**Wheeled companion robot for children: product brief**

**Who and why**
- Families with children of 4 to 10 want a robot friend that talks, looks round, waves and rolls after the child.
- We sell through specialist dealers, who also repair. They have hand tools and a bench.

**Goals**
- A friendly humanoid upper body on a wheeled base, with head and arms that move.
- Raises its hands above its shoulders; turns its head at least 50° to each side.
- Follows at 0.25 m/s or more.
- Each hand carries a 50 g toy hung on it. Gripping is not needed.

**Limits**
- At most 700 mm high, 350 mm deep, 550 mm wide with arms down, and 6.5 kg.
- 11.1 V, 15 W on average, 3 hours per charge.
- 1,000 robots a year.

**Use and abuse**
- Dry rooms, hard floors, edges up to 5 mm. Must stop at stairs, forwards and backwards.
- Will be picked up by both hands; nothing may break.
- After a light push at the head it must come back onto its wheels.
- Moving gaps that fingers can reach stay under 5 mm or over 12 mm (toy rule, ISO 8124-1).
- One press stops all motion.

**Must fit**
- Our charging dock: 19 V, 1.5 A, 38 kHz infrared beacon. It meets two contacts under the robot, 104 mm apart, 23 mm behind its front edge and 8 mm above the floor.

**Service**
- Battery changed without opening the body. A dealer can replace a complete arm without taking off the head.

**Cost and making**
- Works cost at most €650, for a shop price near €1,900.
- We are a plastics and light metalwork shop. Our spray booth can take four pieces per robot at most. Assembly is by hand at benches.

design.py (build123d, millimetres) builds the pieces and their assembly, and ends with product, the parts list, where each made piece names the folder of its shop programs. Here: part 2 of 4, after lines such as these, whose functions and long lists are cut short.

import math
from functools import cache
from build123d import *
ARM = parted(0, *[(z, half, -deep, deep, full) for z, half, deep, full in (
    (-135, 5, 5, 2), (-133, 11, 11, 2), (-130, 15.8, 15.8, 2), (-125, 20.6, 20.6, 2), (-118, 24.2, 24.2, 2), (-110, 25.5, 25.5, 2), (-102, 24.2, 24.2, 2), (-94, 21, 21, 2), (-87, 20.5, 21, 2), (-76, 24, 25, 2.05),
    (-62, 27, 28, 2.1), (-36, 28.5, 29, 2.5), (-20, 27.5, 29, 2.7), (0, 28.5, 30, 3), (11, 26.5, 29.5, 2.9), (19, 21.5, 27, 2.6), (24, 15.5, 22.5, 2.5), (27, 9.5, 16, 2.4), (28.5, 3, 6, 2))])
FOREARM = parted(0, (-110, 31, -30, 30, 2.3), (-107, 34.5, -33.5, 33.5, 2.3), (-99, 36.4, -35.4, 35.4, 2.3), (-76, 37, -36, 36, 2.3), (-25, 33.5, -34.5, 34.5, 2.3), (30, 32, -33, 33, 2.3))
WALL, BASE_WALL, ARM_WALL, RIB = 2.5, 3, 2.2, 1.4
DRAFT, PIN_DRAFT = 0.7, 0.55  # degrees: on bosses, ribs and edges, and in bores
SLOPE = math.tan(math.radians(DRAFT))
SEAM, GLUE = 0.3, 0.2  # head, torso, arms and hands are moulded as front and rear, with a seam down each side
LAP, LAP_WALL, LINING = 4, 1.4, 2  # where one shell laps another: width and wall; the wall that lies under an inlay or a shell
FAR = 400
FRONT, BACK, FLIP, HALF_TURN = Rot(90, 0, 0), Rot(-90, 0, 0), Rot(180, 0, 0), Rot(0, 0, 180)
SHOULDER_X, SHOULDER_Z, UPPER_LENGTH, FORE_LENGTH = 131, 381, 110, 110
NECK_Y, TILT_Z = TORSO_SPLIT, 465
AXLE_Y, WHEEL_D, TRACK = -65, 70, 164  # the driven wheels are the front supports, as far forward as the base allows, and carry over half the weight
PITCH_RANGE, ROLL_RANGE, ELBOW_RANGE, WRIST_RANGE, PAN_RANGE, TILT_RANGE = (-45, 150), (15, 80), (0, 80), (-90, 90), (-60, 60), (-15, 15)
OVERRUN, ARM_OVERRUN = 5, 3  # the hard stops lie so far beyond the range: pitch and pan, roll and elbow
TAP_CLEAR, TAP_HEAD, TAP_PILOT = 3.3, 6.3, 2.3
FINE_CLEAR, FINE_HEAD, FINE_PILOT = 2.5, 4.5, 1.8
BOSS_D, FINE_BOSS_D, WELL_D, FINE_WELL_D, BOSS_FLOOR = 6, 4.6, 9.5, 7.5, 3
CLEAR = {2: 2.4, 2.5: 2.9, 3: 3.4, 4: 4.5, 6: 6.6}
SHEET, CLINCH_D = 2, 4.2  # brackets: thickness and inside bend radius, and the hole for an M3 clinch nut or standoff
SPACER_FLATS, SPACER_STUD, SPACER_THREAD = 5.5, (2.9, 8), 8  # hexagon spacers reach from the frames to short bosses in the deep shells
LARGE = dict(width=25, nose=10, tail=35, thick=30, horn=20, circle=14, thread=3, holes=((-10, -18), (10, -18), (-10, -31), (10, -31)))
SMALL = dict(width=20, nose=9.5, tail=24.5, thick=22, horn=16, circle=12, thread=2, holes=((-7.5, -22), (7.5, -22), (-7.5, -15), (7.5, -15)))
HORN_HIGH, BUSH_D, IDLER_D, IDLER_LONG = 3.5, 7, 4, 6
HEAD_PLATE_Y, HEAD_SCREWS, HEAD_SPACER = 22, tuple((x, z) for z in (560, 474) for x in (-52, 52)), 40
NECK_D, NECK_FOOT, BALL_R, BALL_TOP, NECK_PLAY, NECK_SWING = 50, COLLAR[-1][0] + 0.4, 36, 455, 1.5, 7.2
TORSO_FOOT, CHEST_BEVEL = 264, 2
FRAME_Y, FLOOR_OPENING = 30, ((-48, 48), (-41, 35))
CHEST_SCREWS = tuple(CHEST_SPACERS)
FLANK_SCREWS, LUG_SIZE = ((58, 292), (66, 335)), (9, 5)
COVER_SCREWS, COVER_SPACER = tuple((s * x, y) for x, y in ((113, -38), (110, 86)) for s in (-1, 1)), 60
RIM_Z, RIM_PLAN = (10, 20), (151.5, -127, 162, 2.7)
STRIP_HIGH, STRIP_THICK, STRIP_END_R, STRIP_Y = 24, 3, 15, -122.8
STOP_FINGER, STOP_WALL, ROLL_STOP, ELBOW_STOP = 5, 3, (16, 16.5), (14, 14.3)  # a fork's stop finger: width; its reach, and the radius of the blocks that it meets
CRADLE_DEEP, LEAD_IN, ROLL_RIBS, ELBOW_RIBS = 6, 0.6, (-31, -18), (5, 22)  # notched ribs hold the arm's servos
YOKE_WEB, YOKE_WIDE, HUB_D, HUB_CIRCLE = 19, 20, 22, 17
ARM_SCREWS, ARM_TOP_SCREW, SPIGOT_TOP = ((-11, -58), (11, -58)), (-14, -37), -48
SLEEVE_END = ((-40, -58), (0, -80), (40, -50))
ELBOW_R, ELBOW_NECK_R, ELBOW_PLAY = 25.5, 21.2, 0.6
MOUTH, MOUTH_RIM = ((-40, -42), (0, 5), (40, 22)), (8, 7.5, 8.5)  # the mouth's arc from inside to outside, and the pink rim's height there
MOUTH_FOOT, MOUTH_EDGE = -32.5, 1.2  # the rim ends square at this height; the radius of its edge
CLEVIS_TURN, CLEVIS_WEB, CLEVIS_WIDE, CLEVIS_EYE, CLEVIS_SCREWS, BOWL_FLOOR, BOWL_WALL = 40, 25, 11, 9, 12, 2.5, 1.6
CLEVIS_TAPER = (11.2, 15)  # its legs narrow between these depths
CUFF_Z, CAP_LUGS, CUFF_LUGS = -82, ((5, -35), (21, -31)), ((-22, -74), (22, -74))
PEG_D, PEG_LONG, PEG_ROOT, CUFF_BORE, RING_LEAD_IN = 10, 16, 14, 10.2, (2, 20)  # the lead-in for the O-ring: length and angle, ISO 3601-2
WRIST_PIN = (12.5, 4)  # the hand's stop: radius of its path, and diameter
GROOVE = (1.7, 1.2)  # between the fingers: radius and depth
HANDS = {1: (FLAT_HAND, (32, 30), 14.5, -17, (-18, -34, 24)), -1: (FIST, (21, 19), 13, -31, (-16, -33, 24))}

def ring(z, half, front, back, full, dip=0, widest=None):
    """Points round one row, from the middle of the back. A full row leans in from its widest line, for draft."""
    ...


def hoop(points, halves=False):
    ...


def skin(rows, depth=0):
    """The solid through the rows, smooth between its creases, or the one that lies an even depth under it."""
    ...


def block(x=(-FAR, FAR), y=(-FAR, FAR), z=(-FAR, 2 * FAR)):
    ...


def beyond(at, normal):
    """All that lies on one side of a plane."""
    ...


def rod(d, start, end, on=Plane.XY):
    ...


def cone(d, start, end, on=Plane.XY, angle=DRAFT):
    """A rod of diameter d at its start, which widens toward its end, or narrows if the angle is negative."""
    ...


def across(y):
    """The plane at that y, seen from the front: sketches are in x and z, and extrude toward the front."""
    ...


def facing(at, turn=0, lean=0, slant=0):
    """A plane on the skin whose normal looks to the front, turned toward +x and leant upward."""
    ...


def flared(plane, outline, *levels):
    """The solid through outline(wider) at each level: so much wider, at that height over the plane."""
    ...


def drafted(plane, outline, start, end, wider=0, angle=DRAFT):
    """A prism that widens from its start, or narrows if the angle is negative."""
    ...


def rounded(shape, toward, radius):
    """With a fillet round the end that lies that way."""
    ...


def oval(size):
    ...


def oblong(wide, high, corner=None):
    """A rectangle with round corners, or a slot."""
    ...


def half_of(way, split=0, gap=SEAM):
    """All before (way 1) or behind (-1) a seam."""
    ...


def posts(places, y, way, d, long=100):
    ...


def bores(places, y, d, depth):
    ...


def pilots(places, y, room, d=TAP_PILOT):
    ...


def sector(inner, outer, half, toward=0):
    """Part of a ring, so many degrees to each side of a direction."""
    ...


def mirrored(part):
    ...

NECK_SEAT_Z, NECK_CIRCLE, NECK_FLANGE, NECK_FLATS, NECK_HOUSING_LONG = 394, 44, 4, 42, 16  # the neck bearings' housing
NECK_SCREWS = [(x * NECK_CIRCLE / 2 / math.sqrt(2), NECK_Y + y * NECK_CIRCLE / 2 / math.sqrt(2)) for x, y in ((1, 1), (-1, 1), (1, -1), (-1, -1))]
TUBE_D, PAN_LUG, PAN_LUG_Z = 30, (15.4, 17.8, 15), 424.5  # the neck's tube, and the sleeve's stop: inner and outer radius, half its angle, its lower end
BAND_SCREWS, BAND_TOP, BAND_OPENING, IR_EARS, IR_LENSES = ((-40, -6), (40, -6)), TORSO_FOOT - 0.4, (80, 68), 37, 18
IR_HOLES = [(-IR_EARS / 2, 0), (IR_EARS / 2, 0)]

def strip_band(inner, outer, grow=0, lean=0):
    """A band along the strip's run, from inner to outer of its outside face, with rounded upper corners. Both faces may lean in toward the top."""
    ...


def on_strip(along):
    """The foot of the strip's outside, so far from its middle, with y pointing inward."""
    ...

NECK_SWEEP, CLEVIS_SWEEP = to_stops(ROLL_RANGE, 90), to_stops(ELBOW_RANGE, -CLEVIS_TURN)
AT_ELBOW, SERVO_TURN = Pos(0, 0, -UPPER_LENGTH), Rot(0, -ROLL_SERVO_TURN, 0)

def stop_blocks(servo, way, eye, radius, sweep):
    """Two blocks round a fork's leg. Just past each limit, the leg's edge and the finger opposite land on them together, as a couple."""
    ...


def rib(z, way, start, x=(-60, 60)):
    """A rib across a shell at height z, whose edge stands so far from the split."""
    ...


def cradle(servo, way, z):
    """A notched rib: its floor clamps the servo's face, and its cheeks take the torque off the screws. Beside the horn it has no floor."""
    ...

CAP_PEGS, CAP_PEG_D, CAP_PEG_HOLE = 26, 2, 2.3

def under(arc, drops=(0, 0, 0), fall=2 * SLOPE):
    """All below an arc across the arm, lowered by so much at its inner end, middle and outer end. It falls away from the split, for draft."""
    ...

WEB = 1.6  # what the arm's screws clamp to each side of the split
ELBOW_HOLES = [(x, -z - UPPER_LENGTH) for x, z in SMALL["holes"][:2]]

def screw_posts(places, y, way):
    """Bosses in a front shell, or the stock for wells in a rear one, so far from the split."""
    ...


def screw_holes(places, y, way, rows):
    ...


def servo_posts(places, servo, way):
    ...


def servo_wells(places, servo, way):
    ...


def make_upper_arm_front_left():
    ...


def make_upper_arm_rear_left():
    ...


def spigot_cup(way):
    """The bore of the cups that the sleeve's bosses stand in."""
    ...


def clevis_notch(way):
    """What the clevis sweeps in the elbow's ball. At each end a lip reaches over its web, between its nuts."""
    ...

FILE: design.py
@cache
def elbow_half(way):
    """Front (1) or rear (-1) of the pink elbow, flush with the sleeve. The sleeve's screws clamp its spigot, and the clevis leaves its ball by a notch."""
    with BuildPart() as p:
        add(skin(ARM) & (half_of(way) & beyond((0, 0, SPIGOT_TOP), (0, -way * SLOPE, -1))))
        add(block() - under(SLEEVE_END, [SEAM] * 3) - skin(ARM, ARM_WALL + GLUE), mode=Mode.SUBTRACT)
        with BuildPart(mode=Mode.SUBTRACT):
            add(skin(ARM, ARM_WALL) & under(SLEEVE_END, [SEAM + LINING] * 3))
            add(skin(ARM, ARM_WALL + GLUE + WEB))
            add([AT_ELBOW * cradle(SMALL, way, z) for z in ELBOW_RIBS], mode=Mode.SUBTRACT)
            add(AT_ELBOW * stop_blocks(SMALL, way, CLEVIS_EYE, ELBOW_STOP[1], CLEVIS_SWEEP), mode=Mode.SUBTRACT)
            add(posts(ARM_SCREWS, way, way, spigot_cup(way) + 2 * RIB, 40) + servo_posts(ELBOW_HOLES, SMALL, way), mode=Mode.SUBTRACT)
        add(posts(ARM_SCREWS, 0, way, spigot_cup(way), 1))
        add(posts(ARM_SCREWS, -way * WEB, way, spigot_cup(way), 40), mode=Mode.SUBTRACT)
        bores(ARM_SCREWS, 0, TAP_CLEAR, way * WEB)
        add(AT_ELBOW * clevis_notch(way) - AT_ELBOW * rod(2 * ELBOW_STOP[1] + 1, -30, 30, Plane.XZ), mode=Mode.SUBTRACT)
        servo_wells(ELBOW_HOLES, SMALL, way)
    return p.part


def make_elbow_front_left():
    return elbow_half(1)


def make_elbow_rear_left():
    return elbow_half(-1)


TO_CLEVIS = Rot(0, CLEVIS_TURN, 0)
CAP_HOLES = [tuple(Vector(hole).rotate(Axis.Z, -CLEVIS_TURN))[:2] for hole in CAP_LUGS]
CAP_POCKET, CAP_DECK, CAP_FIN = (32, -30.2, 45, 2.3), (4.5, 2.4, 1.8), (-24.5, 12, -42, 29)  # the hollow under the deck, the deck's depth, and the fin that the forearm's screws clamp, which bridges the clevis's seat


def under_rim(gap):
    """All below the forearm's pink rim."""
    foot = [beyond((0, 0, MOUTH_FOOT - gap), (0, way * 2 * SLOPE, -1)) for way in (1, -1)]
    return under(MOUTH, [high + gap for high in MOUTH_RIM]) + (block((-40, 0), (-40, 40), (-60, 0)) & foot[0] & foot[1])


def bowl(wall):
    """What the elbow's ball and waist sweep, with a wall round it."""
    r, lip = ELBOW_R + ELBOW_PLAY + wall, math.radians(2)
    waist = [Rot(0, turn, 0) * rod(2 * (ELBOW_NECK_R + ELBOW_PLAY + wall), 0, 45) for turn in CLEVIS_SWEEP]
    return Solid.make_sphere(r, angle2=-2) + [cone(2 * r * math.cos(lip), -r * math.sin(lip), 20, angle=2), *waist]


CLEVIS_SEAT = oblong(CLEVIS_WIDE + 0.5, SMALL["thick"] + 2 * (HORN_HIGH + SHEET) + 0.5, 0.5)


def make_forearm_cap():
    """Drawn square to the clevis: the pink rim and deck, which close round the elbow's ball, and the bowl under it."""
    floor, (left, right, foot, edge), (half, front, back, full) = -CLEVIS_WEB - SHEET, CAP_FIN, CAP_POCKET
    pocket = drafted(Plane.XY.rotated((0, 0, 90)), lambda wider: hoop(list(ring(0, half + wider, front - wider, back + wider, full))), 10, -30, -0.3)
    with BuildPart() as rim:
        add(skin(FOREARM) & under(MOUTH, fall=0) & half_of(1, gap=0))
        fillet(rim.edges().filter_by(lambda e: abs((e @ 0.5).Y) > 20 and (e @ 0.5).Z > MOUTH_FOOT), MOUTH_EDGE)
        mirror(about=Plane.XZ)
        add(under_rim(0), mode=Mode.SUBTRACT)
    with BuildPart() as p:
        add(TO_CLEVIS * rim.part)
        add(pocket & TO_CLEVIS * (skin(FOREARM, BOWL_WALL) & under(MOUTH, CAP_DECK)), mode=Mode.SUBTRACT)
        add(bowl(BOWL_WALL) & TO_CLEVIS * under(MOUTH, (1, 1, 1)))
        add(drafted(Plane.XY, CLEVIS_SEAT, floor - BOWL_FLOOR, -15, BOWL_WALL))
        add(drafted(Plane(((left + right) / 2, 0, 0)), oblong(right - left, 2 * WEB, 1), foot, -11, (foot - CAP_HOLES[0][1]) * SLOPE) - TO_CLEVIS * block((edge, 100)))
        add([bowl(0), drafted(Plane.XY, CLEVIS_SEAT, floor, -10)], mode=Mode.SUBTRACT)
        holes(Plane.XY, [(0, -CLEVIS_SCREWS / 2), (0, CLEVIS_SCREWS / 2)], CLEAR[3])
        holes(Plane.XZ, CAP_HOLES, TAP_CLEAR, 2 * WEB)
    return p.part


@cache
def forearm_half(way):
    with BuildPart() as p:
        add(skin(FOREARM))
        add(skin(FOREARM, ARM_WALL) - screw_posts(CAP_LUGS + CUFF_LUGS, WEB, way), mode=Mode.SUBTRACT)
        add(half_of(way) & under_rim(SEAM) & beyond((0, 0, CUFF_Z + 0.1), (0, way * SLOPE, 1)), mode=Mode.INTERSECT)
        screw_holes(CAP_LUGS + CUFF_LUGS, WEB, way, FOREARM)
    return p.part


def make_forearm_front_left():
    return forearm_half(1)


def make_forearm_rear_left():
    return forearm_half(-1)


def make_cuff():
    (long, angle), (radius, pin), wrist = RING_LEAD_IN, WRIST_PIN, Plane.XY.offset(-FORE_LENGTH)
    with BuildPart() as p:
        add(skin(FOREARM) & block(z=(-130, CUFF_Z)))
        add(skin(FOREARM, ARM_WALL), mode=Mode.SUBTRACT)
        for x, z in CUFF_LUGS:  # tongues that the forearm's screws clamp
            add(drafted(Plane((x, 0, z)), oblong(8, 2 * WEB, 1), 5, 1 - FORE_LENGTH - z, -5 * SLOPE))
        holes(Plane.XZ, CUFF_LUGS, TAP_CLEAR, 2 * WEB)
        add(cone(PEG_D + 4.4, PEG_LONG - 0.3, 1, wrist))
        for wide, start, deep, mode in ((pin + 2 * RIB, 1, 3.4, Mode.ADD), (pin, 0, 2.6, Mode.SUBTRACT)):  # the hand's stop runs here
            with BuildSketch(wrist.offset(start)):
                SlotArc(Edge.make_three_point_arc((0, -radius), (radius, 0), (0, radius)), wide)
            extrude(amount=deep, mode=mode)
        add(cone(CUFF_BORE, long, PEG_LONG, wrist, PIN_DRAFT), mode=Mode.SUBTRACT)
        add(cone(CUFF_BORE, long, 0, wrist, angle), mode=Mode.SUBTRACT)
    return p.part


HAND_PINS, HAND_RIBS, FLANGE_THICK, THUMB = ((-5, -24), (12, -42)), (-8.5, -13), 3.5, (16, 36)


def thumb(side, depth):
    x, z, reach = HANDS[side][4]
    with BuildPart() as p:
        add(drafted(facing((x, 0, z)), oblong(*THUMB), -1 - depth / 5, depth - reach, -depth, -2))
        fillet(p.edges().group_by(Axis.Y)[-1], 6.5 - depth)
    return p.part


def hand_skin(side, way, depth=0):
    """With draft on its two flat ends."""
    rows = HANDS[side][0]
    return skin(rows, depth) & beyond((0, 0, rows[0][0] + depth + 0.1), (0, way * SLOPE, 1)) & beyond((0, 0, rows[-1][0] - depth - 0.1), (0, way * SLOPE, -1))


def finger_groove(side, x):
    """Runs over the back of the hand and round its tip, and fades at both ends."""
    (rows, _, _, start, _), (radius, deep), path = HANDS[side], GROOVE, []
    for angle in range(-7, 85, 7):
        ray = Axis((x, 0, start), Vector(0, -1, 0).rotate(Axis.X, angle))
        at, normal = max(skin(rows).find_intersection_points(ray), key=lambda hit: hit[0].dot(ray.direction))
        out = Vector(0, normal.Y, normal.Z).normalized()
        depth = min(deep, -3.5 * out.Y * (angle >= 0) - 0.2)
        path.append(Wire.make_circle(radius, Plane(at + out * (radius - depth), out, out.cross(Vector(1, 0, 0)))))
    return Solid.make_loft(path)


def hand_half(side, way):
    """Back (1) or palm (-1) of a hand, drawn as a left one. The two are pinned and bonded round the peg."""
    rows, flange, pitch, *_ = HANDS[side]
    (radius, pin), thumbs = WRIST_PIN, way < 0
    with BuildPart() as p:
        add(hand_skin(side, way))
        if not thumbs:
            add([finger_groove(side, x) for x in (-pitch, 0, pitch)], mode=Mode.SUBTRACT)
        add(flared(Plane.XY.rotated((0, 0, 90)), oval(flange[::-1]), (0, 0), (0, -FLANGE_THICK), (-1, -1 - FLANGE_THICK), (8 - flange[1], -2 - FLANGE_THICK)) & beyond((0, 0, -1), (0, way * SLOPE, -1)))
        add(rod(pin, -2, 2, Plane((radius, 0, 0))))
        if thumbs:
            add(thumb(side, 0))
        with BuildPart(mode=Mode.SUBTRACT):
            add([hand_skin(side, way, WALL), *[thumb(side, WALL)] * thumbs])
            add([*[rib(z, way, -1) for z in HAND_RIBS], *posts(HAND_PINS, way, way, 4 if thumbs else 5.4, 40)], mode=Mode.SUBTRACT)
        add(half_of(way, gap=GLUE), mode=Mode.INTERSECT)
        add(rod(PEG_D + GLUE, -PEG_ROOT - 2, 0), mode=Mode.SUBTRACT)
        if thumbs:
            add([cone(TAP_PILOT - 0.1, -GLUE, 3, facing((x, 0, z)), -6) for x, z in HAND_PINS])
        else:
            pilots(HAND_PINS, 0, skin(rows, WALL))
    return p.part


def make_hand_front_left():
    return hand_half(1, 1)


def make_hand_rear_left():
    return hand_half(1, -1)


def make_hand_front_right():
    return mirrored(hand_half(-1, 1))


def make_hand_rear_right():
    return mirrored(hand_half(-1, -1))


def make_upper_arm_front_right():
    return mirrored(make_upper_arm_front_left())


def make_upper_arm_rear_right():
    return mirrored(make_upper_arm_rear_left())


def make_elbow_front_right():
    return mirrored(make_elbow_front_left())


def make_elbow_rear_right():
    return mirrored(make_elbow_rear_left())


def make_forearm_front_right():
    return mirrored(make_forearm_front_left())


def make_forearm_rear_right():
    return mirrored(make_forearm_rear_left())


# ---------------------------------------------------------------- Frames and brackets: bent sheet
def holes(plane, places, d, depth=FAR):
    with BuildSketch(plane) as s:
        with Locations(*places):
            Circle(d / 2)
    extrude(s.sketch, amount=depth, both=True, mode=Mode.SUBTRACT)


def circle_of(d, count=4, start=45):
    return [(d / 2 * math.cos(math.radians(start + k * 360 / count)), d / 2 * math.sin(math.radians(start + k * 360 / count))) for k in range(count)]


def folded(plane, corners, half_width):
    """A strip bent along the corners of its middle line."""
    with BuildSketch(plane) as s:
        with BuildLine():
            FilletPolyline(*corners, radius=1.5 * SHEET)
        trace(line_width=SHEET)
    extrude(s.sketch, amount=half_width, both=True)


def fork_half(servo):
    return servo["thick"] / 2 + HORN_HIGH


def fork(servo, web, wide, eye, finger=0, taper=None):
    """A U across a servo: the axis is y, the web lies below it, the horn's leg is in front and the idler's behind. Each leg may end in a stop finger."""
    mid, low = fork_half(servo) + SHEET / 2, -web - SHEET / 2
    edge = [(eye, 0), *([(eye, -taper[0]), (wide / 2, -taper[1])] if taper else [(wide / 2, 8 - web)]), (wide / 2, -web - SHEET)]
    with BuildPart() as p:
        folded(Plane.YZ, [(-mid, max(eye, finger)), (-mid, low), (mid, low), (mid, max(eye, finger))], max(eye, wide / 2))
        with BuildSketch(Plane.XZ):
            Circle(eye)
            if finger:
                Rectangle(STOP_FINGER, finger, align=(Align.CENTER, Align.MIN))
            Polygon(*[(-x, z) for x, z in edge], *edge[::-1], align=None)
        extrude(amount=40, both=True, mode=Mode.INTERSECT)
        holes(across(-mid), circle_of(servo["circle"]), CLEAR[servo["thread"]] - 0.2, SHEET)
        holes(across(mid), [(0, 0)], BUSH_D, SHEET)
    return p.part


HUB_PILOT, HUB_BORE = 12, 10.2  # the bore passes a servo's plug


def make_shoulder_yoke():
    with BuildPart() as p:
        add(fork(LARGE, YOKE_WEB, YOKE_WIDE, YOKE_WIDE / 2, ROLL_STOP[0]))
        holes(Plane.XY, [(0, 0)], HUB_PILOT + 0.2)
        holes(Plane.XY, circle_of(HUB_CIRCLE), CLEAR[2.5] - 0.2)
        holes(Plane.XY, [(0, -CAP_PEGS / 2), (0, CAP_PEGS / 2)], CAP_PEG_HOLE)
    return p.part


def make_elbow_clevis():
    with BuildPart() as p:
        add(fork(SMALL, CLEVIS_WEB, CLEVIS_WIDE, CLEVIS_EYE, ELBOW_STOP[0], CLEVIS_TAPER))
        holes(Plane.XY, [(0, -CLEVIS_SCREWS / 2), (0, CLEVIS_SCREWS / 2)], CLINCH_D)
    return p.part


NECK_TOP, NECK_TOP_HOLES = 440, [(x, y) for x in (-10, 10) for y in (-6, 6)]


def make_head_yoke():
    with BuildPart() as p:
        add(fork(SMALL, TILT_Z - NECK_TOP - SHEET, 30, 10))
        holes(Plane.XY, [(0, 0)], 13)
        holes(Plane.XY, NECK_TOP_HOLES, CLEAR[3])
    return p.part


WING_Z = (476, 492)
WING_HOLES = [(NECK_Y + x, TILT_Z - z) for x, z in SMALL["holes"][::3]]


def make_head_frame():
    mid, y = SMALL["thick"] / 2 + SHEET / 2, HEAD_PLATE_Y + SHEET / 2
    neck = mid - 1.5 * SHEET
    with BuildPart() as p:
        folded(Plane.XY.offset(sum(WING_Z) / 2), [(-mid, NECK_Y - 12), (-mid, y), (mid, y), (mid, NECK_Y - 12)], (WING_Z[1] - WING_Z[0]) / 2)
        with BuildSketch(across(HEAD_PLATE_Y + SHEET)):
            with Locations((0, 514.5)):
                RectangleRounded(118, 105, 5)
            with Locations((0, 531)):
                RectangleRounded(76, 44, 8, mode=Mode.SUBTRACT)
            with Locations((0, sum(WING_Z) / 2)), GridLocations(2 * neck + 36, 1, 2, 1):  # the wings are folded out of these
                RectangleRounded(36, 24, 2, mode=Mode.SUBTRACT)
        extrude(amount=SHEET)
        holes(Plane.XZ, HEAD_SCREWS, CLEAR[3])
        holes(Plane.YZ, WING_HOLES, CLEAR[2])
    return p.part


SERVO_X, HOUSING_X, BRACKET_HALF, HOUSING_SEAT = 25, 79, 17, 42
HOUSING_D, HOUSING_FLANGE, HOUSING_CIRCLE = 37, 51, 44
BRACKET_SCREWS = ((38, 0), (68, 0))


def make_shoulder_bracket():
    inner, outer, y = SERVO_X - SHEET / 2, HOUSING_X - SHEET / 2, FRAME_Y - SHEET / 2
    with BuildPart() as p:
        folded(Plane.XY, [(inner, -LARGE["tail"] - 1), (inner, y), (outer, y), (outer, -BRACKET_HALF)], BRACKET_HALF)
        fillet(p.edges().filter_by(Axis.X).filter_by(lambda e: e.center().Y < 0), 3)
        with BuildSketch(Plane.YZ.offset(HOUSING_X)):
            RectangleRounded(HOUSING_SEAT, HOUSING_SEAT, 3)
        extrude(amount=-SHEET)
        holes(Plane.YZ.offset(inner), [(y, x) for x, y in LARGE["holes"]], CLEAR[2], SHEET)
        holes(Plane.YZ.offset(outer), [(0, 0)], 22.8, SHEET)  # clears the circlip's lugs, and keeps the bearing's outer ring in
        holes(Plane.YZ.offset(outer), circle_of(HOUSING_CIRCLE), CLINCH_D, SHEET)
        holes(across(y), BRACKET_SCREWS, CLINCH_D, SHEET)
    return p.part


PAN_SERVO_Z, NECK_BRACKET_SCREWS = 342, [(x, z) for z in (352, 383) for x in (-12, 12)]


def make_neck_bracket():
    low, high, y = PAN_SERVO_Z - SHEET / 2, NECK_SEAT_Z - SHEET / 2, FRAME_Y - SHEET / 2
    with BuildPart() as p:
        folded(Plane.YZ, [(NECK_Y - SMALL["tail"] - 2, low), (y, low), (y, high), (NECK_Y - 21, high)], 21)
        fillet(p.edges().filter_by(Axis.Z).filter_by(lambda e: e.center().Y < 0), 3)
        holes(Plane.XY.offset(low), [(x, NECK_Y + y) for x, y in SMALL["holes"]], CLEAR[2], SHEET)
        holes(Plane.XY.offset(high), [(0, NECK_Y)], 28.6, SHEET)
        holes(Plane.XY.offset(high), NECK_SCREWS, CLINCH_D, SHEET)
        holes(across(y), NECK_BRACKET_SCREWS, CLINCH_D, SHEET)
    return p.part


POSTS, POST_D = [(s * x, y) for x, y in ((12, -30), (30, 16)) for s in (-1, 1)], 14
BODY_BOARD, BODY_BOARD_Z, STANDOFF_LONG = (100, 52), 310, 8
BOARD_THICK, BOARD_CORNER, BOARD_INSET, BOARD_HOLE = 1.6, 3, 4.5, 3.2
TRUNK_Y, TRUNK_WAY_D, SPEAKER_WAY, LEAD_WAY_D = -6, 30, (58, 317), 10


def board_holes(size, at=(0, 0)):
    return [(at[0] + x * (size[0] / 2 - BOARD_INSET), at[1] + y * (size[1] / 2 - BOARD_INSET)) for x in (-1, 1) for y in (-1, 1)]


def make_torso_frame():
    y, z = FRAME_Y + SHEET / 2, TORSO_FOOT + SHEET / 2
    with BuildPart() as p:
        folded(Plane.YZ, [(-37, z), (y, z), (y, 412)], 90)
        with BuildSketch(Plane.XZ) as outline:
            side = [(46, 255), (46, 274), (63, 286), (73, 334), (80, 364), (80, 398), (57, 398), (57, 409), (43, 409), (43, 398)]
            Polygon(*side, *[(-x, z) for x, z in side[::-1]], align=None)
            fillet(outline.vertices().filter_by(lambda v: v.Y > 280), 4)
        extrude(amount=60, both=True, mode=Mode.INTERSECT)
        fillet(p.edges().filter_by(Axis.Z).group_by(Axis.Y)[0], 5)
        clear = [*CHEST_SCREWS, *NECK_BRACKET_SCREWS, *[(s * x, SHOULDER_Z) for x, _ in BRACKET_SCREWS for s in (1, -1)]]
        holes(across(y), clear, CLEAR[3], SHEET)
        holes(across(y), [(s * x, z) for x, z in FLANK_SCREWS for s in (1, -1)], CLEAR[2.5], SHEET)
        holes(across(y), board_holes(BODY_BOARD, (0, BODY_BOARD_Z)), CLINCH_D, SHEET)
        holes(across(y), [SPEAKER_WAY], LEAD_WAY_D, SHEET)
        holes(Plane.XY.offset(z), POSTS, CLEAR[4], SHEET)
        holes(Plane.XY.offset(z), BAND_SCREWS, CLEAR[3], SHEET)
        holes(Plane.XY.offset(z), [(0, TRUNK_Y)], TRUNK_WAY_D, SHEET)
    return p.part


# ---------------------------------------------------------------- Turned parts of the joints
def turned(*profile):
    """A revolve about z; the profile's points are diameter and height."""
    with BuildSketch(Plane.XZ) as s:
        with BuildLine():
            Polyline(*[(d / 2, z) for d, z in profile], close=True)
        make_face()
    revolve(s.sketch, Axis.Z)


def blind(plane, places, d, depth):
    with BuildSketch(plane) as s:
        with Locations(*places):
            Circle(d / 2)
    extrude(s.sketch, amount=-depth, mode=Mode.SUBTRACT)


B6802, B6804 = (15, 17.9, 21.1, 24, 5), (20, 23.8, 28.5, 32, 7)  # bore, inner ring's shoulder, outer ring's shoulder, outside, width
# Pitch and pan are driven through Oldham couplings: two pins in a plate on the horn, a slider, and a slot in the shaft's end.
# They float by 0.7 every way, so the bends of the brackets put no load on the servos' shafts.
PIN, PIN_BORE, PIN_R, PLATE_THICK, COUPLING_GAP = (4, 10), 3.97, 16, 3, 5.5
SLIDER_D, SLIDER_BORE, SLIDER_THICK, DRIVE_SLOT, SLIDER_PLAY = 38, 22, 5, (5, 6), 0.05
HORN_X, HUB_WINDOW_Z, HUB_WINDOW_D = SERVO_X + LARGE["thick"] + HORN_HIGH, 8.4, 7  # the window opens into the slot, by which the lead is laid in
HUB_X, STOP_PIN, STOP_PIN_X, STOP_FOOT, STOP_R = HORN_X + COUPLING_GAP, (4, 8), 90, 8, 14.9
HUB_LONG, HUB_SEAT = SHOULDER_X - YOKE_WEB - SHEET - HUB_X, HOUSING_X - HUB_X
BEARING_SPAN = 15.5
OUTBOARD_SEAT = B6802[4] / 2 + BEARING_SPAN - B6804[4] / 2
HOUSING_LONG, HUB_SHOULDER = OUTBOARD_SEAT + B6804[4], HUB_SEAT + B6802[4]
HUB_PROFILE = [(B6802[0] - 1, 0), (B6802[0], 0.5), (B6802[0], HUB_SHOULDER), (17.5, HUB_SHOULDER), (17.5, HUB_SHOULDER + 1), (B6804[0] - 0.2, HUB_SHOULDER + 2),
               (B6804[0] - 0.2, HUB_SEAT + OUTBOARD_SEAT - 0.5), (B6804[0], HUB_SEAT + OUTBOARD_SEAT), (B6804[0], HUB_SEAT + HOUSING_LONG), (HUB_D, HUB_SEAT + HOUSING_LONG),
               (HUB_D, HUB_LONG), (HUB_PILOT, HUB_LONG), (HUB_PILOT, HUB_LONG + 1.5), (HUB_PILOT - 0.6, HUB_LONG + 1.8)]
HUB_GROOVE = (14.3, HUB_SEAT - 1.1, HUB_SEAT)  # DIN 471 15 x 1
HUB_THREAD_DEEP = 6.7


def groove(d, start, end):
    add(rod(60, start, end) - rod(d, start, end), mode=Mode.SUBTRACT)


def drive_slot():
    with BuildSketch() as s:
        Rectangle(TUBE_D, DRIVE_SLOT[0])
    extrude(s.sketch, amount=DRIVE_SLOT[1], mode=Mode.SUBTRACT)


def make_drive_plate():
    """Fits both horns."""
    with BuildPart() as p:
        with BuildSketch():
            SlotCenterToCenter(2 * PIN_R, 10)
            Circle(LARGE["horn"] / 2 + 1.5)
        extrude(amount=PLATE_THICK)
        holes(Plane.XY, [(-PIN_R, 0), (PIN_R, 0)], PIN_BORE)
        holes(Plane.XY, circle_of(LARGE["circle"]), CLEAR[3] - 0.2)
        holes(Plane.XY, circle_of(SMALL["circle"], start=0), CLEAR[2] - 0.2)
    return p.part


def make_slider():
    with BuildPart() as p:
        with BuildSketch(mode=Mode.PRIVATE) as windows:
            Circle(SLIDER_BORE / 2)
            Rectangle(DRIVE_SLOT[0] - SLIDER_PLAY, SLIDER_D, mode=Mode.SUBTRACT)
            fillet(windows.vertices().filter_by(lambda v: abs(v.Y) > 1), 1.6)
        with BuildSketch():
            Circle(SLIDER_D / 2)
            add(windows.sketch, mode=Mode.SUBTRACT)
            with PolarLocations(PIN_R + 2, 2):
                SlotCenterToCenter(6, PIN[0] + SLIDER_PLAY, mode=Mode.SUBTRACT)
        extrude(amount=SLIDER_THICK)
    return p.part


def make_shoulder_hub():
    with BuildPart() as p:
        turned((HUB_BORE, 0), *HUB_PROFILE, (HUB_BORE + 0.6, HUB_PROFILE[-1][1]), (HUB_BORE, HUB_PROFILE[-1][1] - 0.3))
        groove(*HUB_GROOVE)
        drive_slot()
        blind(Plane.XY.offset(HUB_LONG), circle_of(HUB_CIRCLE), 2.5, HUB_THREAD_DEEP)
        for z, d in ((HUB_WINDOW_Z, HUB_WINDOW_D), (STOP_PIN_X - HUB_X, PIN_BORE)):  # for the arm's lead, and for the stop pin
            blind(Plane.YZ.offset(HUB_D), [(0, z)], d, HUB_D)
    return p.part


def housing_profiles(bearing, count, long, *beyond):
    """Outside and bore of a flanged housing, each from the flange's face: a seat for so many bearings, their shoulder, and what lies beyond."""
    seat = count * bearing[4]
    return ([(HOUSING_FLANGE, 0), (HOUSING_FLANGE, NECK_FLANGE), (HOUSING_D, NECK_FLANGE), (HOUSING_D, long - 0.5), (HOUSING_D - 1, long)],
            [(bearing[3] + 0.8, 0), (bearing[3], 0.4), (bearing[3], seat), (bearing[2] + 0.1, seat), (bearing[2] + 0.1, beyond[0][1] if beyond else long), *beyond])

SHOULDER_HOUSING = housing_profiles(B6802, 1, HOUSING_LONG, (B6804[3] - 2, OUTBOARD_SEAT - 0.5), (B6804[3] - 2, OUTBOARD_SEAT), (B6804[3], OUTBOARD_SEAT), (B6804[3], HOUSING_LONG - 0.4), (B6804[3] + 0.8, HOUSING_LONG))
NECK_HOUSING = housing_profiles(B6804, 2, NECK_HOUSING_LONG)
PITCH_MIDDLE = 45  # the housing's stop lug lies opposite this pitch, behind one of its screws


def housing(profiles, screws):
    with BuildPart() as p:
        turned(*profiles[0], *profiles[1][::-1])
        holes(Plane.XY, screws, CLEAR[3])
    return p.part


def stop_way(radius):
    """All that the hub's stop pin sweeps, to each side of x."""
    swing = math.radians(PITCH_RANGE[1] + OVERRUN - PITCH_MIDDLE)
    apex = -PIN[0] / 2 / math.sin(swing)
    with BuildSketch() as s:
        Circle(radius)
        Polygon((apex, 0), (apex + 30 * math.cos(swing), 30 * math.sin(swing)), (-40, 0), (apex + 30 * math.cos(swing), -30 * math.sin(swing)), align=None, mode=Mode.SUBTRACT)
        fillet(s.vertices().filter_by(lambda v: abs(v.Y) > 1), 1.6)
    return s.sketch


def make_shoulder_housing():
    with BuildPart() as p:
        add(housing(SHOULDER_HOUSING, circle_of(HOUSING_CIRCLE, start=0)))
        with BuildSketch(Plane.XY.offset(STOP_FOOT)):
            add(stop_way(STOP_R))
        extrude(amount=10, mode=Mode.SUBTRACT)
    return p.part


def make_neck_housing():
    with BuildPart() as p:
        add(housing(NECK_HOUSING, circle_of(NECK_CIRCLE)))
        add(block((-NECK_FLATS / 2, NECK_FLATS / 2)), mode=Mode.INTERSECT)
    return p.part


TUBE_Z = PAN_SERVO_Z + SMALL["thick"] + HORN_HIGH + COUPLING_GAP
TUBE_LONG, TUBE_SEAT, TUBE_BORE, TUBE_END = NECK_TOP - WALL - TUBE_Z, NECK_SEAT_Z - TUBE_Z, 12, 16
TUBE_SHOULDER = TUBE_SEAT + 2 * B6804[4]
TUBE_PROFILE = [(TUBE_END - 0.6, 0), (TUBE_END, 0.3), (TUBE_END, DRIVE_SLOT[1] + 0.3), (B6804[0] - 1, DRIVE_SLOT[1] + 0.3), (B6804[0], DRIVE_SLOT[1] + 0.8), (B6804[0], TUBE_SHOULDER),
                (23.5, TUBE_SHOULDER), (23.5, TUBE_SHOULDER + 3), (TUBE_D, TUBE_SHOULDER + 3), (TUBE_D, TUBE_LONG - 0.5), (TUBE_D - 1, TUBE_LONG)]
TUBE_GROOVE = (19, TUBE_SEAT - 1.3, TUBE_SEAT)  # DIN 471 20 x 1.2
TUBE_WINDOW_Z, TUBE_THREAD_DEEP = 12.7, 7


def make_neck_tube():
    with BuildPart() as p:
        turned((TUBE_BORE, 0), *TUBE_PROFILE, (TUBE_BORE, TUBE_LONG))
        groove(*TUBE_GROOVE)
        drive_slot()
        blind(Plane.XY.offset(TUBE_LONG), [(y, x) for x, y in NECK_TOP_HOLES], 3, TUBE_THREAD_DEEP)
        bores([(0, TUBE_WINDOW_Z)], 0, LEAD_WAY_D, 20)
    return p.part


GUIDE_WALL, GUIDE_PLAY = 1, 0.1


def lead_guide(outside, bore, window):
    """Lines a shaft's window, which looks along x. Its saddle is bonded to the shaft, and its rounded mouth stands proud of the bore, so that the leads meet no metal edge."""
    way = window / 2 - GUIDE_PLAY - GUIDE_WALL
    with BuildPart() as p:
        add(rod(window + 2.4, 0, outside, Plane.YZ) - rod(outside + 2 * GUIDE_PLAY, -outside, outside))
        add(rod(window - 2 * GUIDE_PLAY, 0, outside, Plane.YZ))
        add(Pos(0, 0, -outside) * HALF_TURN * tube(outside + 2 * (GUIDE_PLAY + GUIDE_WALL), bore - 1.6, 2 * outside), mode=Mode.INTERSECT)
        add(rod(2 * way, 0, outside, Plane.YZ), mode=Mode.SUBTRACT)
        fillet([e for e in p.edges() if e.geom_type != GeomType.LINE and abs(math.hypot((e @ 0.3).Y, (e @ 0.3).Z) - way) < 0.01], 0.4)
    return p.part


def make_hub_guide():
    with BuildPart() as p:
        add(lead_guide(B6802[0], HUB_BORE, HUB_WINDOW_D))
        add(block(z=(-HUB_WINDOW_D, DRIVE_SLOT[1] + 0.5 - HUB_WINDOW_Z)), mode=Mode.SUBTRACT)  # open toward the slot
    return p.part


def make_neck_guide():
    with BuildPart() as p:
        add(lead_guide(B6804[0], TUBE_BORE, LEAD_WAY_D))
        add(block(y=(-1.6, 1.6), z=(-LEAD_WAY_D, 0)), mode=Mode.SUBTRACT)  # slit, to go over the leads
    return p.part


def make_neck_sleeve():
    """Drawn about the tilt axis; its ball closes the hole under the head, and the head's yoke clamps its deck on the tube."""
    foot, top, deck = NECK_FOOT - TILT_Z, BALL_TOP - TILT_Z, NECK_TOP - TILT_Z
    with BuildPart() as p:
        Sphere(BALL_R)
        add(cone(NECK_D, foot, top))
        add(block(z=(foot, top)), mode=Mode.INTERSECT)
        fillet(p.edges().filter_by(lambda e: e.is_closed).sort_by(Axis.Z)[1], 3)
        add(rounded(Solid.make_sphere(BALL_R - ARM_WALL) & block(z=(deck, 0)), (0, 0, -1), WALL), mode=Mode.SUBTRACT)
        add(rounded(cone(NECK_D - 2 * ARM_WALL, deck - WALL, foot) - cone(2 * PAN_LUG[1], foot, deck), (0, 0, 1), 1), mode=Mode.SUBTRACT)
        with BuildSketch(Plane.XY.offset(foot)):
            add(sector(*PAN_LUG, -90))
        extrude(amount=PAN_LUG_Z - NECK_FOOT)
        add(cone(TUBE_D + 0.4, deck - WALL, foot), mode=Mode.SUBTRACT)
        holes(Plane.XY, [(0, 0)], TUBE_BORE)
        holes(Plane.XY, [(y, x) for x, y in NECK_TOP_HOLES], CLEAR[3])
    return p.part


BUSH_FLANGE, BUSH_BORE = 3, IDLER_D + 0.2  # the idler bush's flange keeps it in, between servo and fork; pressing closes its bore by 0.08
BUSH_PROFILE = [(10, 0), (10, BUSH_FLANGE), (BUSH_D + 0.08, BUSH_FLANGE), (BUSH_D + 0.08, BUSH_FLANGE + SHEET - 0.3), (BUSH_D - 0.52, BUSH_FLANGE + SHEET)]


def make_idler_bush():
    with BuildPart() as p:
        turned((BUSH_BORE, 0), *BUSH_PROFILE, (BUSH_BORE, BUSH_PROFILE[-1][1]))
    return p.part


PEG_PROFILE = [(PEG_D - 1, -PEG_ROOT), (PEG_D, 0.5 - PEG_ROOT), (PEG_D, -1), (14, -1), (14, 0), (PEG_D, 0), (PEG_D, PEG_LONG - 0.6), (PEG_D - 0.6, PEG_LONG)]
PEG_GROOVE, PEG_THREAD_DEEP = (7, 4, 6.7), 8  # for a 7 x 2 O-ring


def make_wrist_peg():
    with BuildPart() as p:
        turned((0, -PEG_ROOT), *PEG_PROFILE, (0, PEG_LONG))
        groove(*PEG_GROOVE)
        blind(Plane.XY.offset(PEG_LONG), [(0, 0)], 4, PEG_THREAD_DEEP)
    return p.part


# ---------------------------------------------------------------- Chassis and running gear
DECK, DECK_THICK = RIM_Z[1], 3
CHASSIS_PLAN, RIM_INSIDE = (147, -118.5, 156, 2.7), (130, -102, 139, 2.7)
POST_LONG, POST_THREAD_DEEP = TORSO_FOOT - DECK, 10
AXLE_Z, TYRE_WIDE, MOTOR_X, MOTOR_SCREWS = WHEEL_D / 2, 22, TRACK / 2 - 13.5, 17
MOTOR_FEET = [(x, y) for x in (-19, -7) for y in (-15, 15)]
CASTOR_AT, CASTOR_TRAIL, CASTOR_D, CASTOR_HIGH, CASTOR_WELL = (46, 110), 12, 40, 52, 68
CASTORS = [Pos(s * CASTOR_AT[0], CASTOR_AT[1], 0) for s in (1, -1)]
CARRIER_TOP, CARRIER_FEET = CASTOR_HIGH + 7, ((-90, CASTOR_AT[1]), (0, 86), (90, CASTOR_AT[1]))
BATTERY, BATTERY_Y, BAY_WALL, BAY_EAR_X, PAD_SQUEEZED = (69, 37, 56), 47, 2, 43, 4
PACK_PLUG, PACK_NOSE, PACK_SOCKET, SOCKET_EARS, SOCKET_BOSS = (12, 0), (22, 10, 7), (26, 14), 23, 4  # off centre, so the pack goes in one way only
BAY_SCREWS, DOOR_SCREWS = [(x * BAY_EAR_X, y * 13) for x in (-1, 1) for y in (-1, 1)], ((-BAY_EAR_X, 0), (BAY_EAR_X, 0))
DECK_BOARD, DECK_BOARD_AT = (68, 108), (98, 27)
RIM_SCREWS, CONTACTS, BUMPERS = ((-138, 45), (138, 45), (-34, -111), (34, -111), (-53, 70), (53, 70)), ((-52, -104), (52, -104)), ((-18, -118), (18, -118))  # pushed onto its nose, the robot lands on the bumpers
TERMINALS = [Pos(x, y) * Rot(0, 0, math.copysign(60, x)) for x, y in CONTACTS]
IR_PITCH, IR_HIGH, IR_BACK, STAND_WALL = 47, 14.5, 15, (STRIP_THICK + SEAM, STRIP_THICK + SEAM + 2.5)
IR_STANDS, BEACONS, BEACON_SIZE, BEACON_HIGH = [on_strip(k * IR_PITCH) for k in (1, 0, -1)], [on_strip(s * IR_PITCH / 2) for s in (1, -1)], (6, 7, 4), 21.2
STAND_FEET, STAND_FOOT, FOOT_BACK, FIN = [on_strip(138), *BEACONS, on_strip(-138)], 3, 26, 5.6
# Cliff sensors: two look ahead through the strip, and see the floor 67 before the wheels; one looks down under the nose, and three behind the castors, which they lead by 35 at least.
LOOK_ALONG, LOOK_AT, LOOK_DOWN = 123, (16, 21.5), 30
LOOKOUTS = [on_strip(s * LOOK_ALONG) * Pos(0, *LOOK_AT) * Rot(LOOK_DOWN - 90, 0, 0) * Rot(0, 0, -90) for s in (1, -1)]
CLIFFS = [Pos(x, y, DECK) * Rot(0, 0, math.copysign(90, y)) for x, y in ((0, -110), (107, 114), (0, 147.5), (-107, 114))]
CLIFF_D, CLIFF_EAR, CLIFF_FLANGE = 9, (-10, 0), 2.5


def plan(half, front, back, full):
    points = list(ring(0, half, front, back, full))
    slopes = [(8 * (points[(k + 1) % len(points)] - points[k - 1]) - points[(k + 2) % len(points)] + points[k - 2]) / 12 for k in range(len(points))]
    return Face(Wire([Edge.make_spline(points, tangents=slopes, periodic=True, parameters=list(range(len(points) + 1)), scale=False)]))


def on_deck(frames, places):
    return [tuple((at * Pos(*place)).position)[:2] for at in frames for place in places]


MOTOR_MOUNTS = [Pos(s * MOTOR_X, AXLE_Y, DECK) * Rot(0, 0, 90 - s * 90) for s in (1, -1)]
BAY = Pos(0, BATTERY_Y, DECK)
DECK_STANDOFFS = [place for s in (1, -1) for place in board_holes(DECK_BOARD, (s * DECK_BOARD_AT[0], DECK_BOARD_AT[1]))]


def make_chassis():
    with BuildPart() as p:
        with BuildSketch():
            add(plan(*CHASSIS_PLAN))
            with Locations((-TRACK / 2, AXLE_Y), (TRACK / 2, AXLE_Y)):
                RectangleRounded(TYRE_WIDE + 5, WHEEL_D - 3, 7, mode=Mode.SUBTRACT)
            with Locations(*CASTORS):
                Circle(CASTOR_WELL / 2, mode=Mode.SUBTRACT)
            with Locations((0, BATTERY_Y)):
                RectangleRounded(BATTERY[0] + 1.4, BATTERY[1] + 1.4, 3, mode=Mode.SUBTRACT)
            with Locations(*TERMINALS), Locations((0, 9.5)):  # 3 clear all round the charge contacts' ring terminals
                SlotOverall(34, 15, rotation=90, mode=Mode.SUBTRACT)
        extrude(amount=DECK_THICK)
        holes(Plane.XY, POSTS + on_deck(MOTOR_MOUNTS, MOTOR_FEET), CLEAR[4])
        holes(Plane.XY, COVER_SCREWS, CLEAR[3])
        holes(Plane.XY, on_deck(CLIFFS, [(0, 0)]), CLIFF_D + 0.4)
        holes(Plane.XY, DECK_STANDOFFS, CLINCH_D)
        holes(Plane.XY, [*RIM_SCREWS, *CARRIER_FEET, *on_deck([BAY], [*BAY_SCREWS, *DOOR_SCREWS]), *on_deck(STAND_FEET, [(0, FOOT_BACK)]), *on_deck(CLIFFS, [CLIFF_EAR])], 3)
    return p.part


RIM_HIGH, RIM_EDGE, RIM_WELL, REBATE_PLAN = RIM_Z[1] - RIM_Z[0], 3, (6.5, 3), (147.4, -118.9, 156.4, 2.7)
TYRE_LIP, CASTOR_WALL, RIM_LUG = (58, 2.5), 5, 5.5  # the lip round each tyre: length of its opening, and thickness; the wall round each castor's well, and the radius of its screw's lug


def rim_opening():
    """The rim closes up outside each tyre and all round each castor, to keep fingers out."""
    with BuildSketch() as s:
        add(plan(*RIM_INSIDE))
        with Locations(*[(way * (TRACK / 2 + TYRE_WIDE / 2 + 22), AXLE_Y - 3) for way in (-1, 1)]):
            Rectangle(40, 44, mode=Mode.SUBTRACT)
        with Locations(*CASTORS):
            Circle(CASTOR_WELL / 2 + CASTOR_WALL, mode=Mode.SUBTRACT)
        with Locations(*RIM_SCREWS[-2:]):
            Circle(RIM_LUG, mode=Mode.SUBTRACT)
        with Locations((-TRACK / 2, AXLE_Y), (TRACK / 2, AXLE_Y)):
            RectangleRounded(TYRE_WIDE + 6, TYRE_LIP[0], 8)
        with Locations(*CASTORS):
            Circle(CASTOR_WELL / 2)
    return s.sketch


def make_rim():
    with BuildPart() as p:
        extrude(plan(*RIM_PLAN), RIM_HIGH, dir=(0, 0, 1))
        fillet(p.edges().group_by(Axis.Z)[0], RIM_EDGE)
        extrude(rim_opening(), RIM_HIGH, dir=(0, 0, 1), mode=Mode.SUBTRACT)
        with BuildSketch(Plane.XY.offset(TYRE_LIP[1])):  # over the lip, the tyre is longer
            with Locations((-TRACK / 2, AXLE_Y), (TRACK / 2, AXLE_Y)):
                RectangleRounded(TYRE_WIDE + 6, WHEEL_D - 3, 8)
        extrude(amount=RIM_HIGH, mode=Mode.SUBTRACT)
        extrude(Pos(0, 0, RIM_HIGH) * plan(*REBATE_PLAN), DECK_THICK, dir=(0, 0, -1), mode=Mode.SUBTRACT)
        holes(Plane.XY, RIM_SCREWS, CLEAR[3])
        holes(Plane.XY, RIM_SCREWS, *RIM_WELL)
        holes(Plane.XY, CONTACTS, CLEAR[6])
        holes(Plane.XY, on_deck(CLIFFS, [(0, 0)]), CLIFF_D + 1)
    return p.part


def make_spine_post():
    with BuildPart() as p:
        Cylinder(POST_D / 2, POST_LONG, align=(Align.CENTER, Align.CENTER, Align.MIN))
        for z in (0, POST_LONG):
            holes(Plane.XY.offset(z), [(0, 0)], 4, POST_THREAD_DEEP)
    return p.part


# The mount's bores are turned in line: the gearbox's, its boss's, and the seat of a bearing in the wheel's middle plane, which takes the robot's weight.
MOUNT_D, MOUNT_LONG, MOUNT_WALL, MOUNT_THREAD_DEEP, GEARBOX_BORE, BOSS_BORE = 50, 24, 3, 9, 25.2, 7.03
NOSE_D, NOSE_LONG, KEY_HOLE_Z, FLAT_RUNS_OUT = 38, 17.5, 8, 0.5
WHEEL_SEAT, WHEEL_SEAT_D = NOSE_LONG - B6804[4], B6804[3] - 0.02  # 32 N7
MOUNT_PROFILE = [(MOUNT_D - 1, -MOUNT_LONG), (MOUNT_D, 0.5 - MOUNT_LONG), (MOUNT_D, 0), (NOSE_D, 0), (NOSE_D, NOSE_LONG - 0.5), (NOSE_D - 1, NOSE_LONG)]
NOSE_BORE = [(B6804[3] + 0.8, NOSE_LONG), (WHEEL_SEAT_D, NOSE_LONG - 0.4), (WHEEL_SEAT_D, WHEEL_SEAT), (B6804[2] + 0.1, WHEEL_SEAT), (B6804[2] + 0.1, MOUNT_WALL)]
MOUNT_BORE = [(GEARBOX_BORE + 1, -MOUNT_LONG), (GEARBOX_BORE, 0.5 - MOUNT_LONG), (GEARBOX_BORE, 0)]


def make_motor_bracket():
    """Drawn about the axle from the gearbox's face; it stands on its flat, which faces +x."""
    flat = AXLE_Z - DECK
    with BuildPart() as p:
        turned(*MOUNT_PROFILE, *NOSE_BORE, (BOSS_BORE, MOUNT_WALL), (BOSS_BORE, 0), *MOUNT_BORE[::-1])
        add(block((flat, MOUNT_D), z=(-MOUNT_LONG, FLAT_RUNS_OUT)), mode=Mode.SUBTRACT)
        holes(Plane.XY, [(0, -MOTOR_SCREWS / 2), (0, MOTOR_SCREWS / 2)], CLEAR[3], MOUNT_WALL)  # the M3 pair of a 25 mm gearmotor
        blind(Plane.YZ.offset(flat), [(y, z) for z, y in MOTOR_FEET], 4, MOUNT_THREAD_DEEP)
        blind(Plane.YZ, [(0, KEY_HOLE_Z)], CLEAR[3], NOSE_D)  # the hub's set screw goes in here
    return p.part


def fin(at, x, wide, back, high):
    """A rib behind the sensor bracket's wall."""
    front = STAND_WALL[0] + 1
    return drafted(Plane(at * Pos(x, (front + back) / 2)), oblong(wide, back - front, 0.4), high, 0)


IR_SEATS = [at * Pos(0, IR_BACK, IR_HIGH) * FRONT for at in IR_STANDS]
BRACKET_PILOTS, BRACKET_PILOT_DEEP = [Plane(at * Pos(*place)) for seats, places in (([at * FLIP for at in IR_SEATS], IR_HOLES), (LOOKOUTS, [CLIFF_EAR])) for at in seats for place in places], 12.5


def sensor_bracket_moulding():
    """Stands behind the strip as its seat. Three distance sensors, two cliff sensors and two receivers for the dock's beacon look through its notches."""
    (front, back), barrel = STAND_WALL, CLIFF_D + 0.4

    def notch(at, x, wide, low):
        add(drafted(Plane(at * Pos(x, (front + back) / 2)), oblong(wide, 5, 0.4), low, 30), mode=Mode.SUBTRACT)

    with BuildPart() as p:
        add(strip_band(back, -front, lean=STRIP_HIGH * SLOPE))
        for at in STAND_FEET:
            with BuildSketch(Plane(at)):
                with Locations((0, FOOT_BACK)):
                    Circle(4.5)
                    Rectangle(9, FOOT_BACK - back + 1, align=(Align.CENTER, Align.MAX))
                    Circle(CLEAR[3] / 2, mode=Mode.SUBTRACT)
            extrude(amount=STAND_FOOT)
        for at in BEACONS:
            notch(at, 0, 4.4, BEACON_HIGH - 2.2)
        for at in IR_STANDS:
            for s in (1, -1):
                notch(at, s * IR_LENSES / 2, 10, IR_HIGH - 5)
                add(fin(at, s * IR_EARS / 2, FIN, IR_BACK - 6 * SLOPE, IR_HIGH + 3))
        for seat, s in zip(LOOKOUTS, (1, -1)):
            at = on_strip(s * LOOK_ALONG)
            notch(at, 0, barrel, 8)
            cheeks = [fin(at, x * (barrel / 2 + 1.3), RIB, 20, STRIP_HIGH - 1) for x in (1, -1)]
            add(fin(at, 0, FIN, 23, 18) + cheeks - [seat * block(z=(0, 50)), rod(barrel, -25, 1, Plane(seat))])
    return p.part


def make_sensor_bracket():
    with BuildPart() as p:
        add(sensor_bracket_moulding())
        add([rod(TAP_PILOT, -BRACKET_PILOT_DEEP, 1, plane) for plane in BRACKET_PILOTS], mode=Mode.SUBTRACT)
    return p.part


HUB_GAP, WHEEL_WEB, WHEEL_CIRCLE, SHAFT_D = 5, 16.5, 14, 4
WHEEL_HUB_X, SET_SCREW_Z, WHEEL_SHOULDER = MOTOR_X + HUB_GAP, KEY_HOLE_Z - HUB_GAP, NOSE_LONG - HUB_GAP
WHEEL_HUB_PROFILE = [(B6804[0] - 1, 0), (B6804[0], 0.5), (B6804[0], WHEEL_SHOULDER), (23.5, WHEEL_SHOULDER), (23.5, WHEEL_WEB), (7, WHEEL_WEB), (7, WHEEL_WEB + 2), (6, WHEEL_WEB + 2.5)]
WHEEL_THREAD_DEEP = 6.5


def make_wheel_hub():
    with BuildPart() as p:
        turned((SHAFT_D, 0), *WHEEL_HUB_PROFILE, (SHAFT_D, WHEEL_HUB_PROFILE[-1][1]))
        blind(Plane.XY.offset(WHEEL_WEB), circle_of(WHEEL_CIRCLE, 3, 30), 3, WHEEL_THREAD_DEEP)
        bores([(0, SET_SCREW_Z)], 0, 3, -B6804[0])
    return p.part


COVER_PLAY, COVER_SLOT = 1.5, (9.7 + GLUE, -9.5)  # play in the well; the slot for fork and wheel: half its width, and its closed end


def make_castor_cover():
    """Fills the well round the castor's wheel. It is bonded to the fork's legs, and turns with them."""
    half, end = COVER_SLOT
    with BuildPart() as p:
        with BuildSketch():
            Circle(CASTOR_WELL / 2 - COVER_PLAY)
            with Locations((0, end + 25)):
                RectangleRounded(2 * half, 50, 3, mode=Mode.SUBTRACT)
        extrude(amount=RIM_HIGH)
    return p.part


CARRIER_LEG = 7


def carrier_tray(wall):
    """The room in the rear carrier's tray and legs, with so thick a wall round it."""
    (x, y), (_, nose), floor = CARRIER_FEET[2], CARRIER_FEET[1], BOSS_FLOOR * (1 - wall / WALL)
    bars = [drafted(Plane((0, middle, 0)), outline, CASTOR_HIGH + floor, CARRIER_TOP, wall) for middle, outline in ((y, oblong(2 * x + 14, 22, 6)), ((y + nose) / 2, oblong(12, y - nose + 12)))]
    return bars[0] + [bars[1], *[cone(CARRIER_LEG + 2 * wall, DECK + floor, CARRIER_TOP, Plane((*foot, 0)), 2) for foot in CARRIER_FEET]]


def make_rear_carrier():
    """A tray on three hollow legs, over both castors."""
    with BuildPart() as p:
        add(carrier_tray(WALL))
        add(carrier_tray(0), mode=Mode.SUBTRACT)
        for at in CASTORS:
            add([cone(12, CARRIER_TOP, CASTOR_HIGH + 1, Plane(at)), drafted(Plane(at), oblong(2, 24, 0.4), CARRIER_TOP - 1, CASTOR_HIGH + 1)])
        holes(Plane.XY, on_deck(CASTORS, [(0, 0)]), CLEAR[6])
        holes(Plane.XY, CARRIER_FEET, CLEAR[3])
    return p.part


def tube(outside, inside, high):
    with BuildPart() as p:
        with BuildSketch():
            Circle(outside / 2)
            Circle(inside / 2, mode=Mode.SUBTRACT)
        extrude(amount=high)
    return p.part


BAY_HIGH, SOCKET_SCREWS = BATTERY[2] - DECK_THICK + PAD_SQUEEZED, ((0, -SOCKET_EARS / 2), (0, SOCKET_EARS / 2))


def bay_room(wall):
    return rounded(drafted(Plane.XY, oblong(BATTERY[0] + 0.8, BATTERY[1] + 0.8, 3), BAY_HIGH + wall, 0, wall), (0, 0, 1), 1 + wall)


def make_battery_bay():
    with BuildPart() as p:
        add(bay_room(BAY_WALL))
        with BuildSketch():
            RectangleRounded(2 * BAY_EAR_X + 10, 36, 4)
        extrude(amount=3)
        add(bay_room(0), mode=Mode.SUBTRACT)
        add([Pos(*PACK_PLUG) * cone(FINE_BOSS_D + 1, BAY_HIGH + BAY_WALL + SOCKET_BOSS, BAY_HIGH + 1, Plane((*place, 0))) for place in SOCKET_SCREWS])  # the pack plugs itself into a socket here
        with BuildSketch(Plane((*PACK_PLUG, BAY_HIGH))):
            Rectangle(PACK_SOCKET[0] + 0.6, PACK_SOCKET[1] + 0.6)
            with Locations(*SOCKET_SCREWS):
                Circle(FINE_PILOT / 2)
        extrude(amount=BAY_WALL + SOCKET_BOSS, mode=Mode.SUBTRACT)
        holes(Plane.XY, [*BAY_SCREWS, *DOOR_SCREWS], CLEAR[3])
    return p.part


def make_battery_door():
    with BuildPart() as p:
        with BuildSketch():
            RectangleRounded(BATTERY[0] + 8, BATTERY[1] + 10, 6)
            SlotCenterToCenter(2 * BAY_EAR_X, 14)
        extrude(amount=3)
        holes(Plane.XY, DOOR_SCREWS, CLEAR[3])
    return p.part


def make_battery_pad():
    with BuildPart() as p:
        with BuildSketch():
            RectangleRounded(BATTERY[0] - 9, BATTERY[1] - 7, 4)
            with Locations(PACK_PLUG):
                RectangleRounded(PACK_SOCKET[0] + 2, PACK_SOCKET[1] + 2, 1, mode=Mode.SUBTRACT)
        extrude(amount=PAD_SQUEEZED + 2)
    return p.part


# The contact's shoulder passes through the rim, so that nut, wave washer and washer clamp the terminal on brass; a driver in the head's slot holds it.
CONTACT_SHOULDER, CONTACT_SLOT, CONTACT_THREAD, WASHER, WAVE_THICK = RIM_HIGH - DECK_THICK, (1.5, 1), 5.4, (9, 4.3, 0.8), 0.5
CONTACT_PROFILE = [(11, -2), (12, -1.5), (12, 0), (6.5, 0), (6.5, CONTACT_SHOULDER), (4, CONTACT_SHOULDER), (4, 13), (3, 13.5)]


def make_charge_contact():
    with BuildPart() as p:
        turned((0, CONTACT_PROFILE[0][1]), *CONTACT_PROFILE, (0, CONTACT_PROFILE[-1][1]))
        with BuildSketch(Plane.XY.offset(CONTACT_PROFILE[0][1])):
            Rectangle(20, CONTACT_SLOT[0])
        extrude(amount=CONTACT_SLOT[1], mode=Mode.SUBTRACT)
    return p.part


# Where the sockets stand on each board
POWER_PLUGS = {"battery": (-21, -41), "trunk": (-22, 9), "base": (7, 18), "switch": (-29, 24), "stop": (-29, 38), "logic": (-2, 48), "charge": (16, 49), "thermistor": (26, 20), "control": (10.5, 28)}
BASE_PLUGS = {"power": (21, -16), "left motor": (10.5, -43), "right motor": (-10.5, -43), "link": (13, 16), "left lamp": (27, 33), "right lamp": (27, 24), **{f"distance {k + 1}": (-28, 12 * k - 31) for k in range(4)},
              **{f"beacon {k + 1}": (-28, 13 * k + 20) for k in range(2)}, **{f"cliff {k + 1}": (12 - 12 * (k % 3), 38 + 9 * (k // 3)) for k in range(6)}}
BODY_PLUGS = {"trunk": (8, -3.5), "logic": (4, 11.5), "right arm": (-19, -20), "right pitch": (-6.5, -21), "head": (5, -21), "left pitch": (16.5, -21), "left arm": (29.5, -20), "lamp": (19, 12),
              "right sonar": (-32, 21), "camera": (-20, 21), "link": (-8.5, 21), "eyes": (2, 21), "left sonar": (13, 21), "right speaker": (25, 21), "left speaker": (34, 21), "control": (-7, 0)}


def board(size):
    with BuildPart() as p:
        with BuildSketch():
            RectangleRounded(*size, BOARD_CORNER)
            with Locations(*board_holes(size)):
                Circle(BOARD_HOLE / 2, mode=Mode.SUBTRACT)
        extrude(amount=BOARD_THICK)
    return p.part


def make_power_board():
    return board(DECK_BOARD)


def make_base_board():
    return board(DECK_BOARD)


def make_body_board():
    return board(BODY_BOARD)


# ---------------------------------------------------------------- Bought parts
UP = (Align.CENTER, Align.CENTER, Align.MIN)
DOWN = (Align.CENTER, Align.CENTER, Align.MAX)
HEADS = {"ISO7380": {2.5: (4.7, 1.4), 3: (5.7, 1.65), 4: (7.6, 2.2)}, "ISO4762": {2: (3.8, 2), 3: (5.5, 3)}, "ISO7045": {2: (4, 1.6)}, "TAPPING": {2.2: (4.2, 1.83), 2.9: (5.5, 2.41)}}


def screw(standard, d, long):
    head, high = HEADS[standard][d]
    tip = [(0.2 * d, -long), (d, 0.8 * d - long)] if standard == "TAPPING" else [(0.76 * d, -long), (d, 0.12 * d - long)]
    crown = {"ISO7380": [(head, 0.15 * high), (0.91 * head, 0.4 * high), (0.4 * head, high)], "ISO4762": [(head, 0.9 * high), (0.91 * head, high)]}.get(standard, [(head, 0.5 * high), (0.63 * head, high)])
    with BuildPart() as p:
        turned((0, -long), *tip, (d, 0), (head, 0), *crown, (0, high))
        with BuildSketch(Plane.XY.offset(high)):
            if standard in ("ISO7380", "ISO4762"):
                RegularPolygon((0.66 if standard == "ISO7380" else 0.8) * d / 2, 6, major_radius=False)
            else:
                Rectangle(0.5 * head, 0.12 * head)
                Rectangle(0.12 * head, 0.5 * head)
        extrude(amount=-0.55 * high, mode=Mode.SUBTRACT)
    return p.part


def make_set_screw():
    with BuildPart() as p:
        turned((0, -4), (2.3, -4), (3, -3.64), (3, 0), (0, 0))
        with BuildSketch():
            RegularPolygon(0.75, 6, major_radius=False)
        extrude(amount=-1.5, mode=Mode.SUBTRACT)
    return p.part


def nut(d, flats, high):
    with BuildPart() as p:
        with BuildSketch():
            RegularPolygon(flats / 2, 6, major_radius=False)
            Circle(d / 2, mode=Mode.SUBTRACT)
        extrude(amount=high)
    return p.part


def spacer(long):
    d, stud = SPACER_STUD
    with BuildPart() as p:
        with BuildSketch():
            RegularPolygon(SPACER_FLATS / 2, 6, major_radius=False)
        extrude(amount=long)
        turned((0, long), (d, long), (d, long + stud - 1), (d - 1.4, long + stud), (0, long + stud))
        holes(Plane.XY, [(0, 0)], 3, SPACER_THREAD)
    return p.part


def make_lock_nut():
    with BuildPart() as p:
        add(nut(6, 10, 5.2))
        turned((6, 5.2), (9.4, 5.2), (8, 7), (6, 7))
    return p.part


def make_idler_pin():
    with BuildPart() as p:
        turned((0, -4), (3, -4), (3, 0), (IDLER_D, 0), (IDLER_D, IDLER_LONG), (7, IDLER_LONG), (7, IDLER_LONG + 2), (0, IDLER_LONG + 2))
        with BuildSketch(Plane.XY.offset(IDLER_LONG + 2)):
            RegularPolygon(1, 6, major_radius=False)
        extrude(amount=-1.5, mode=Mode.SUBTRACT)
    return p.part


def inner_ring(size):
    return tube(size[1], size[0], size[4])


def outer_ring(size):
    _, inner, shoulder, outside, wide = size
    with BuildPart() as p:
        turned((shoulder, 0), (outside, 0), (outside, wide), (shoulder, wide), (shoulder, wide - 0.3), (inner + 0.1, wide - 0.3), (inner + 0.1, 0.3), (shoulder, 0.3))
    return p.part
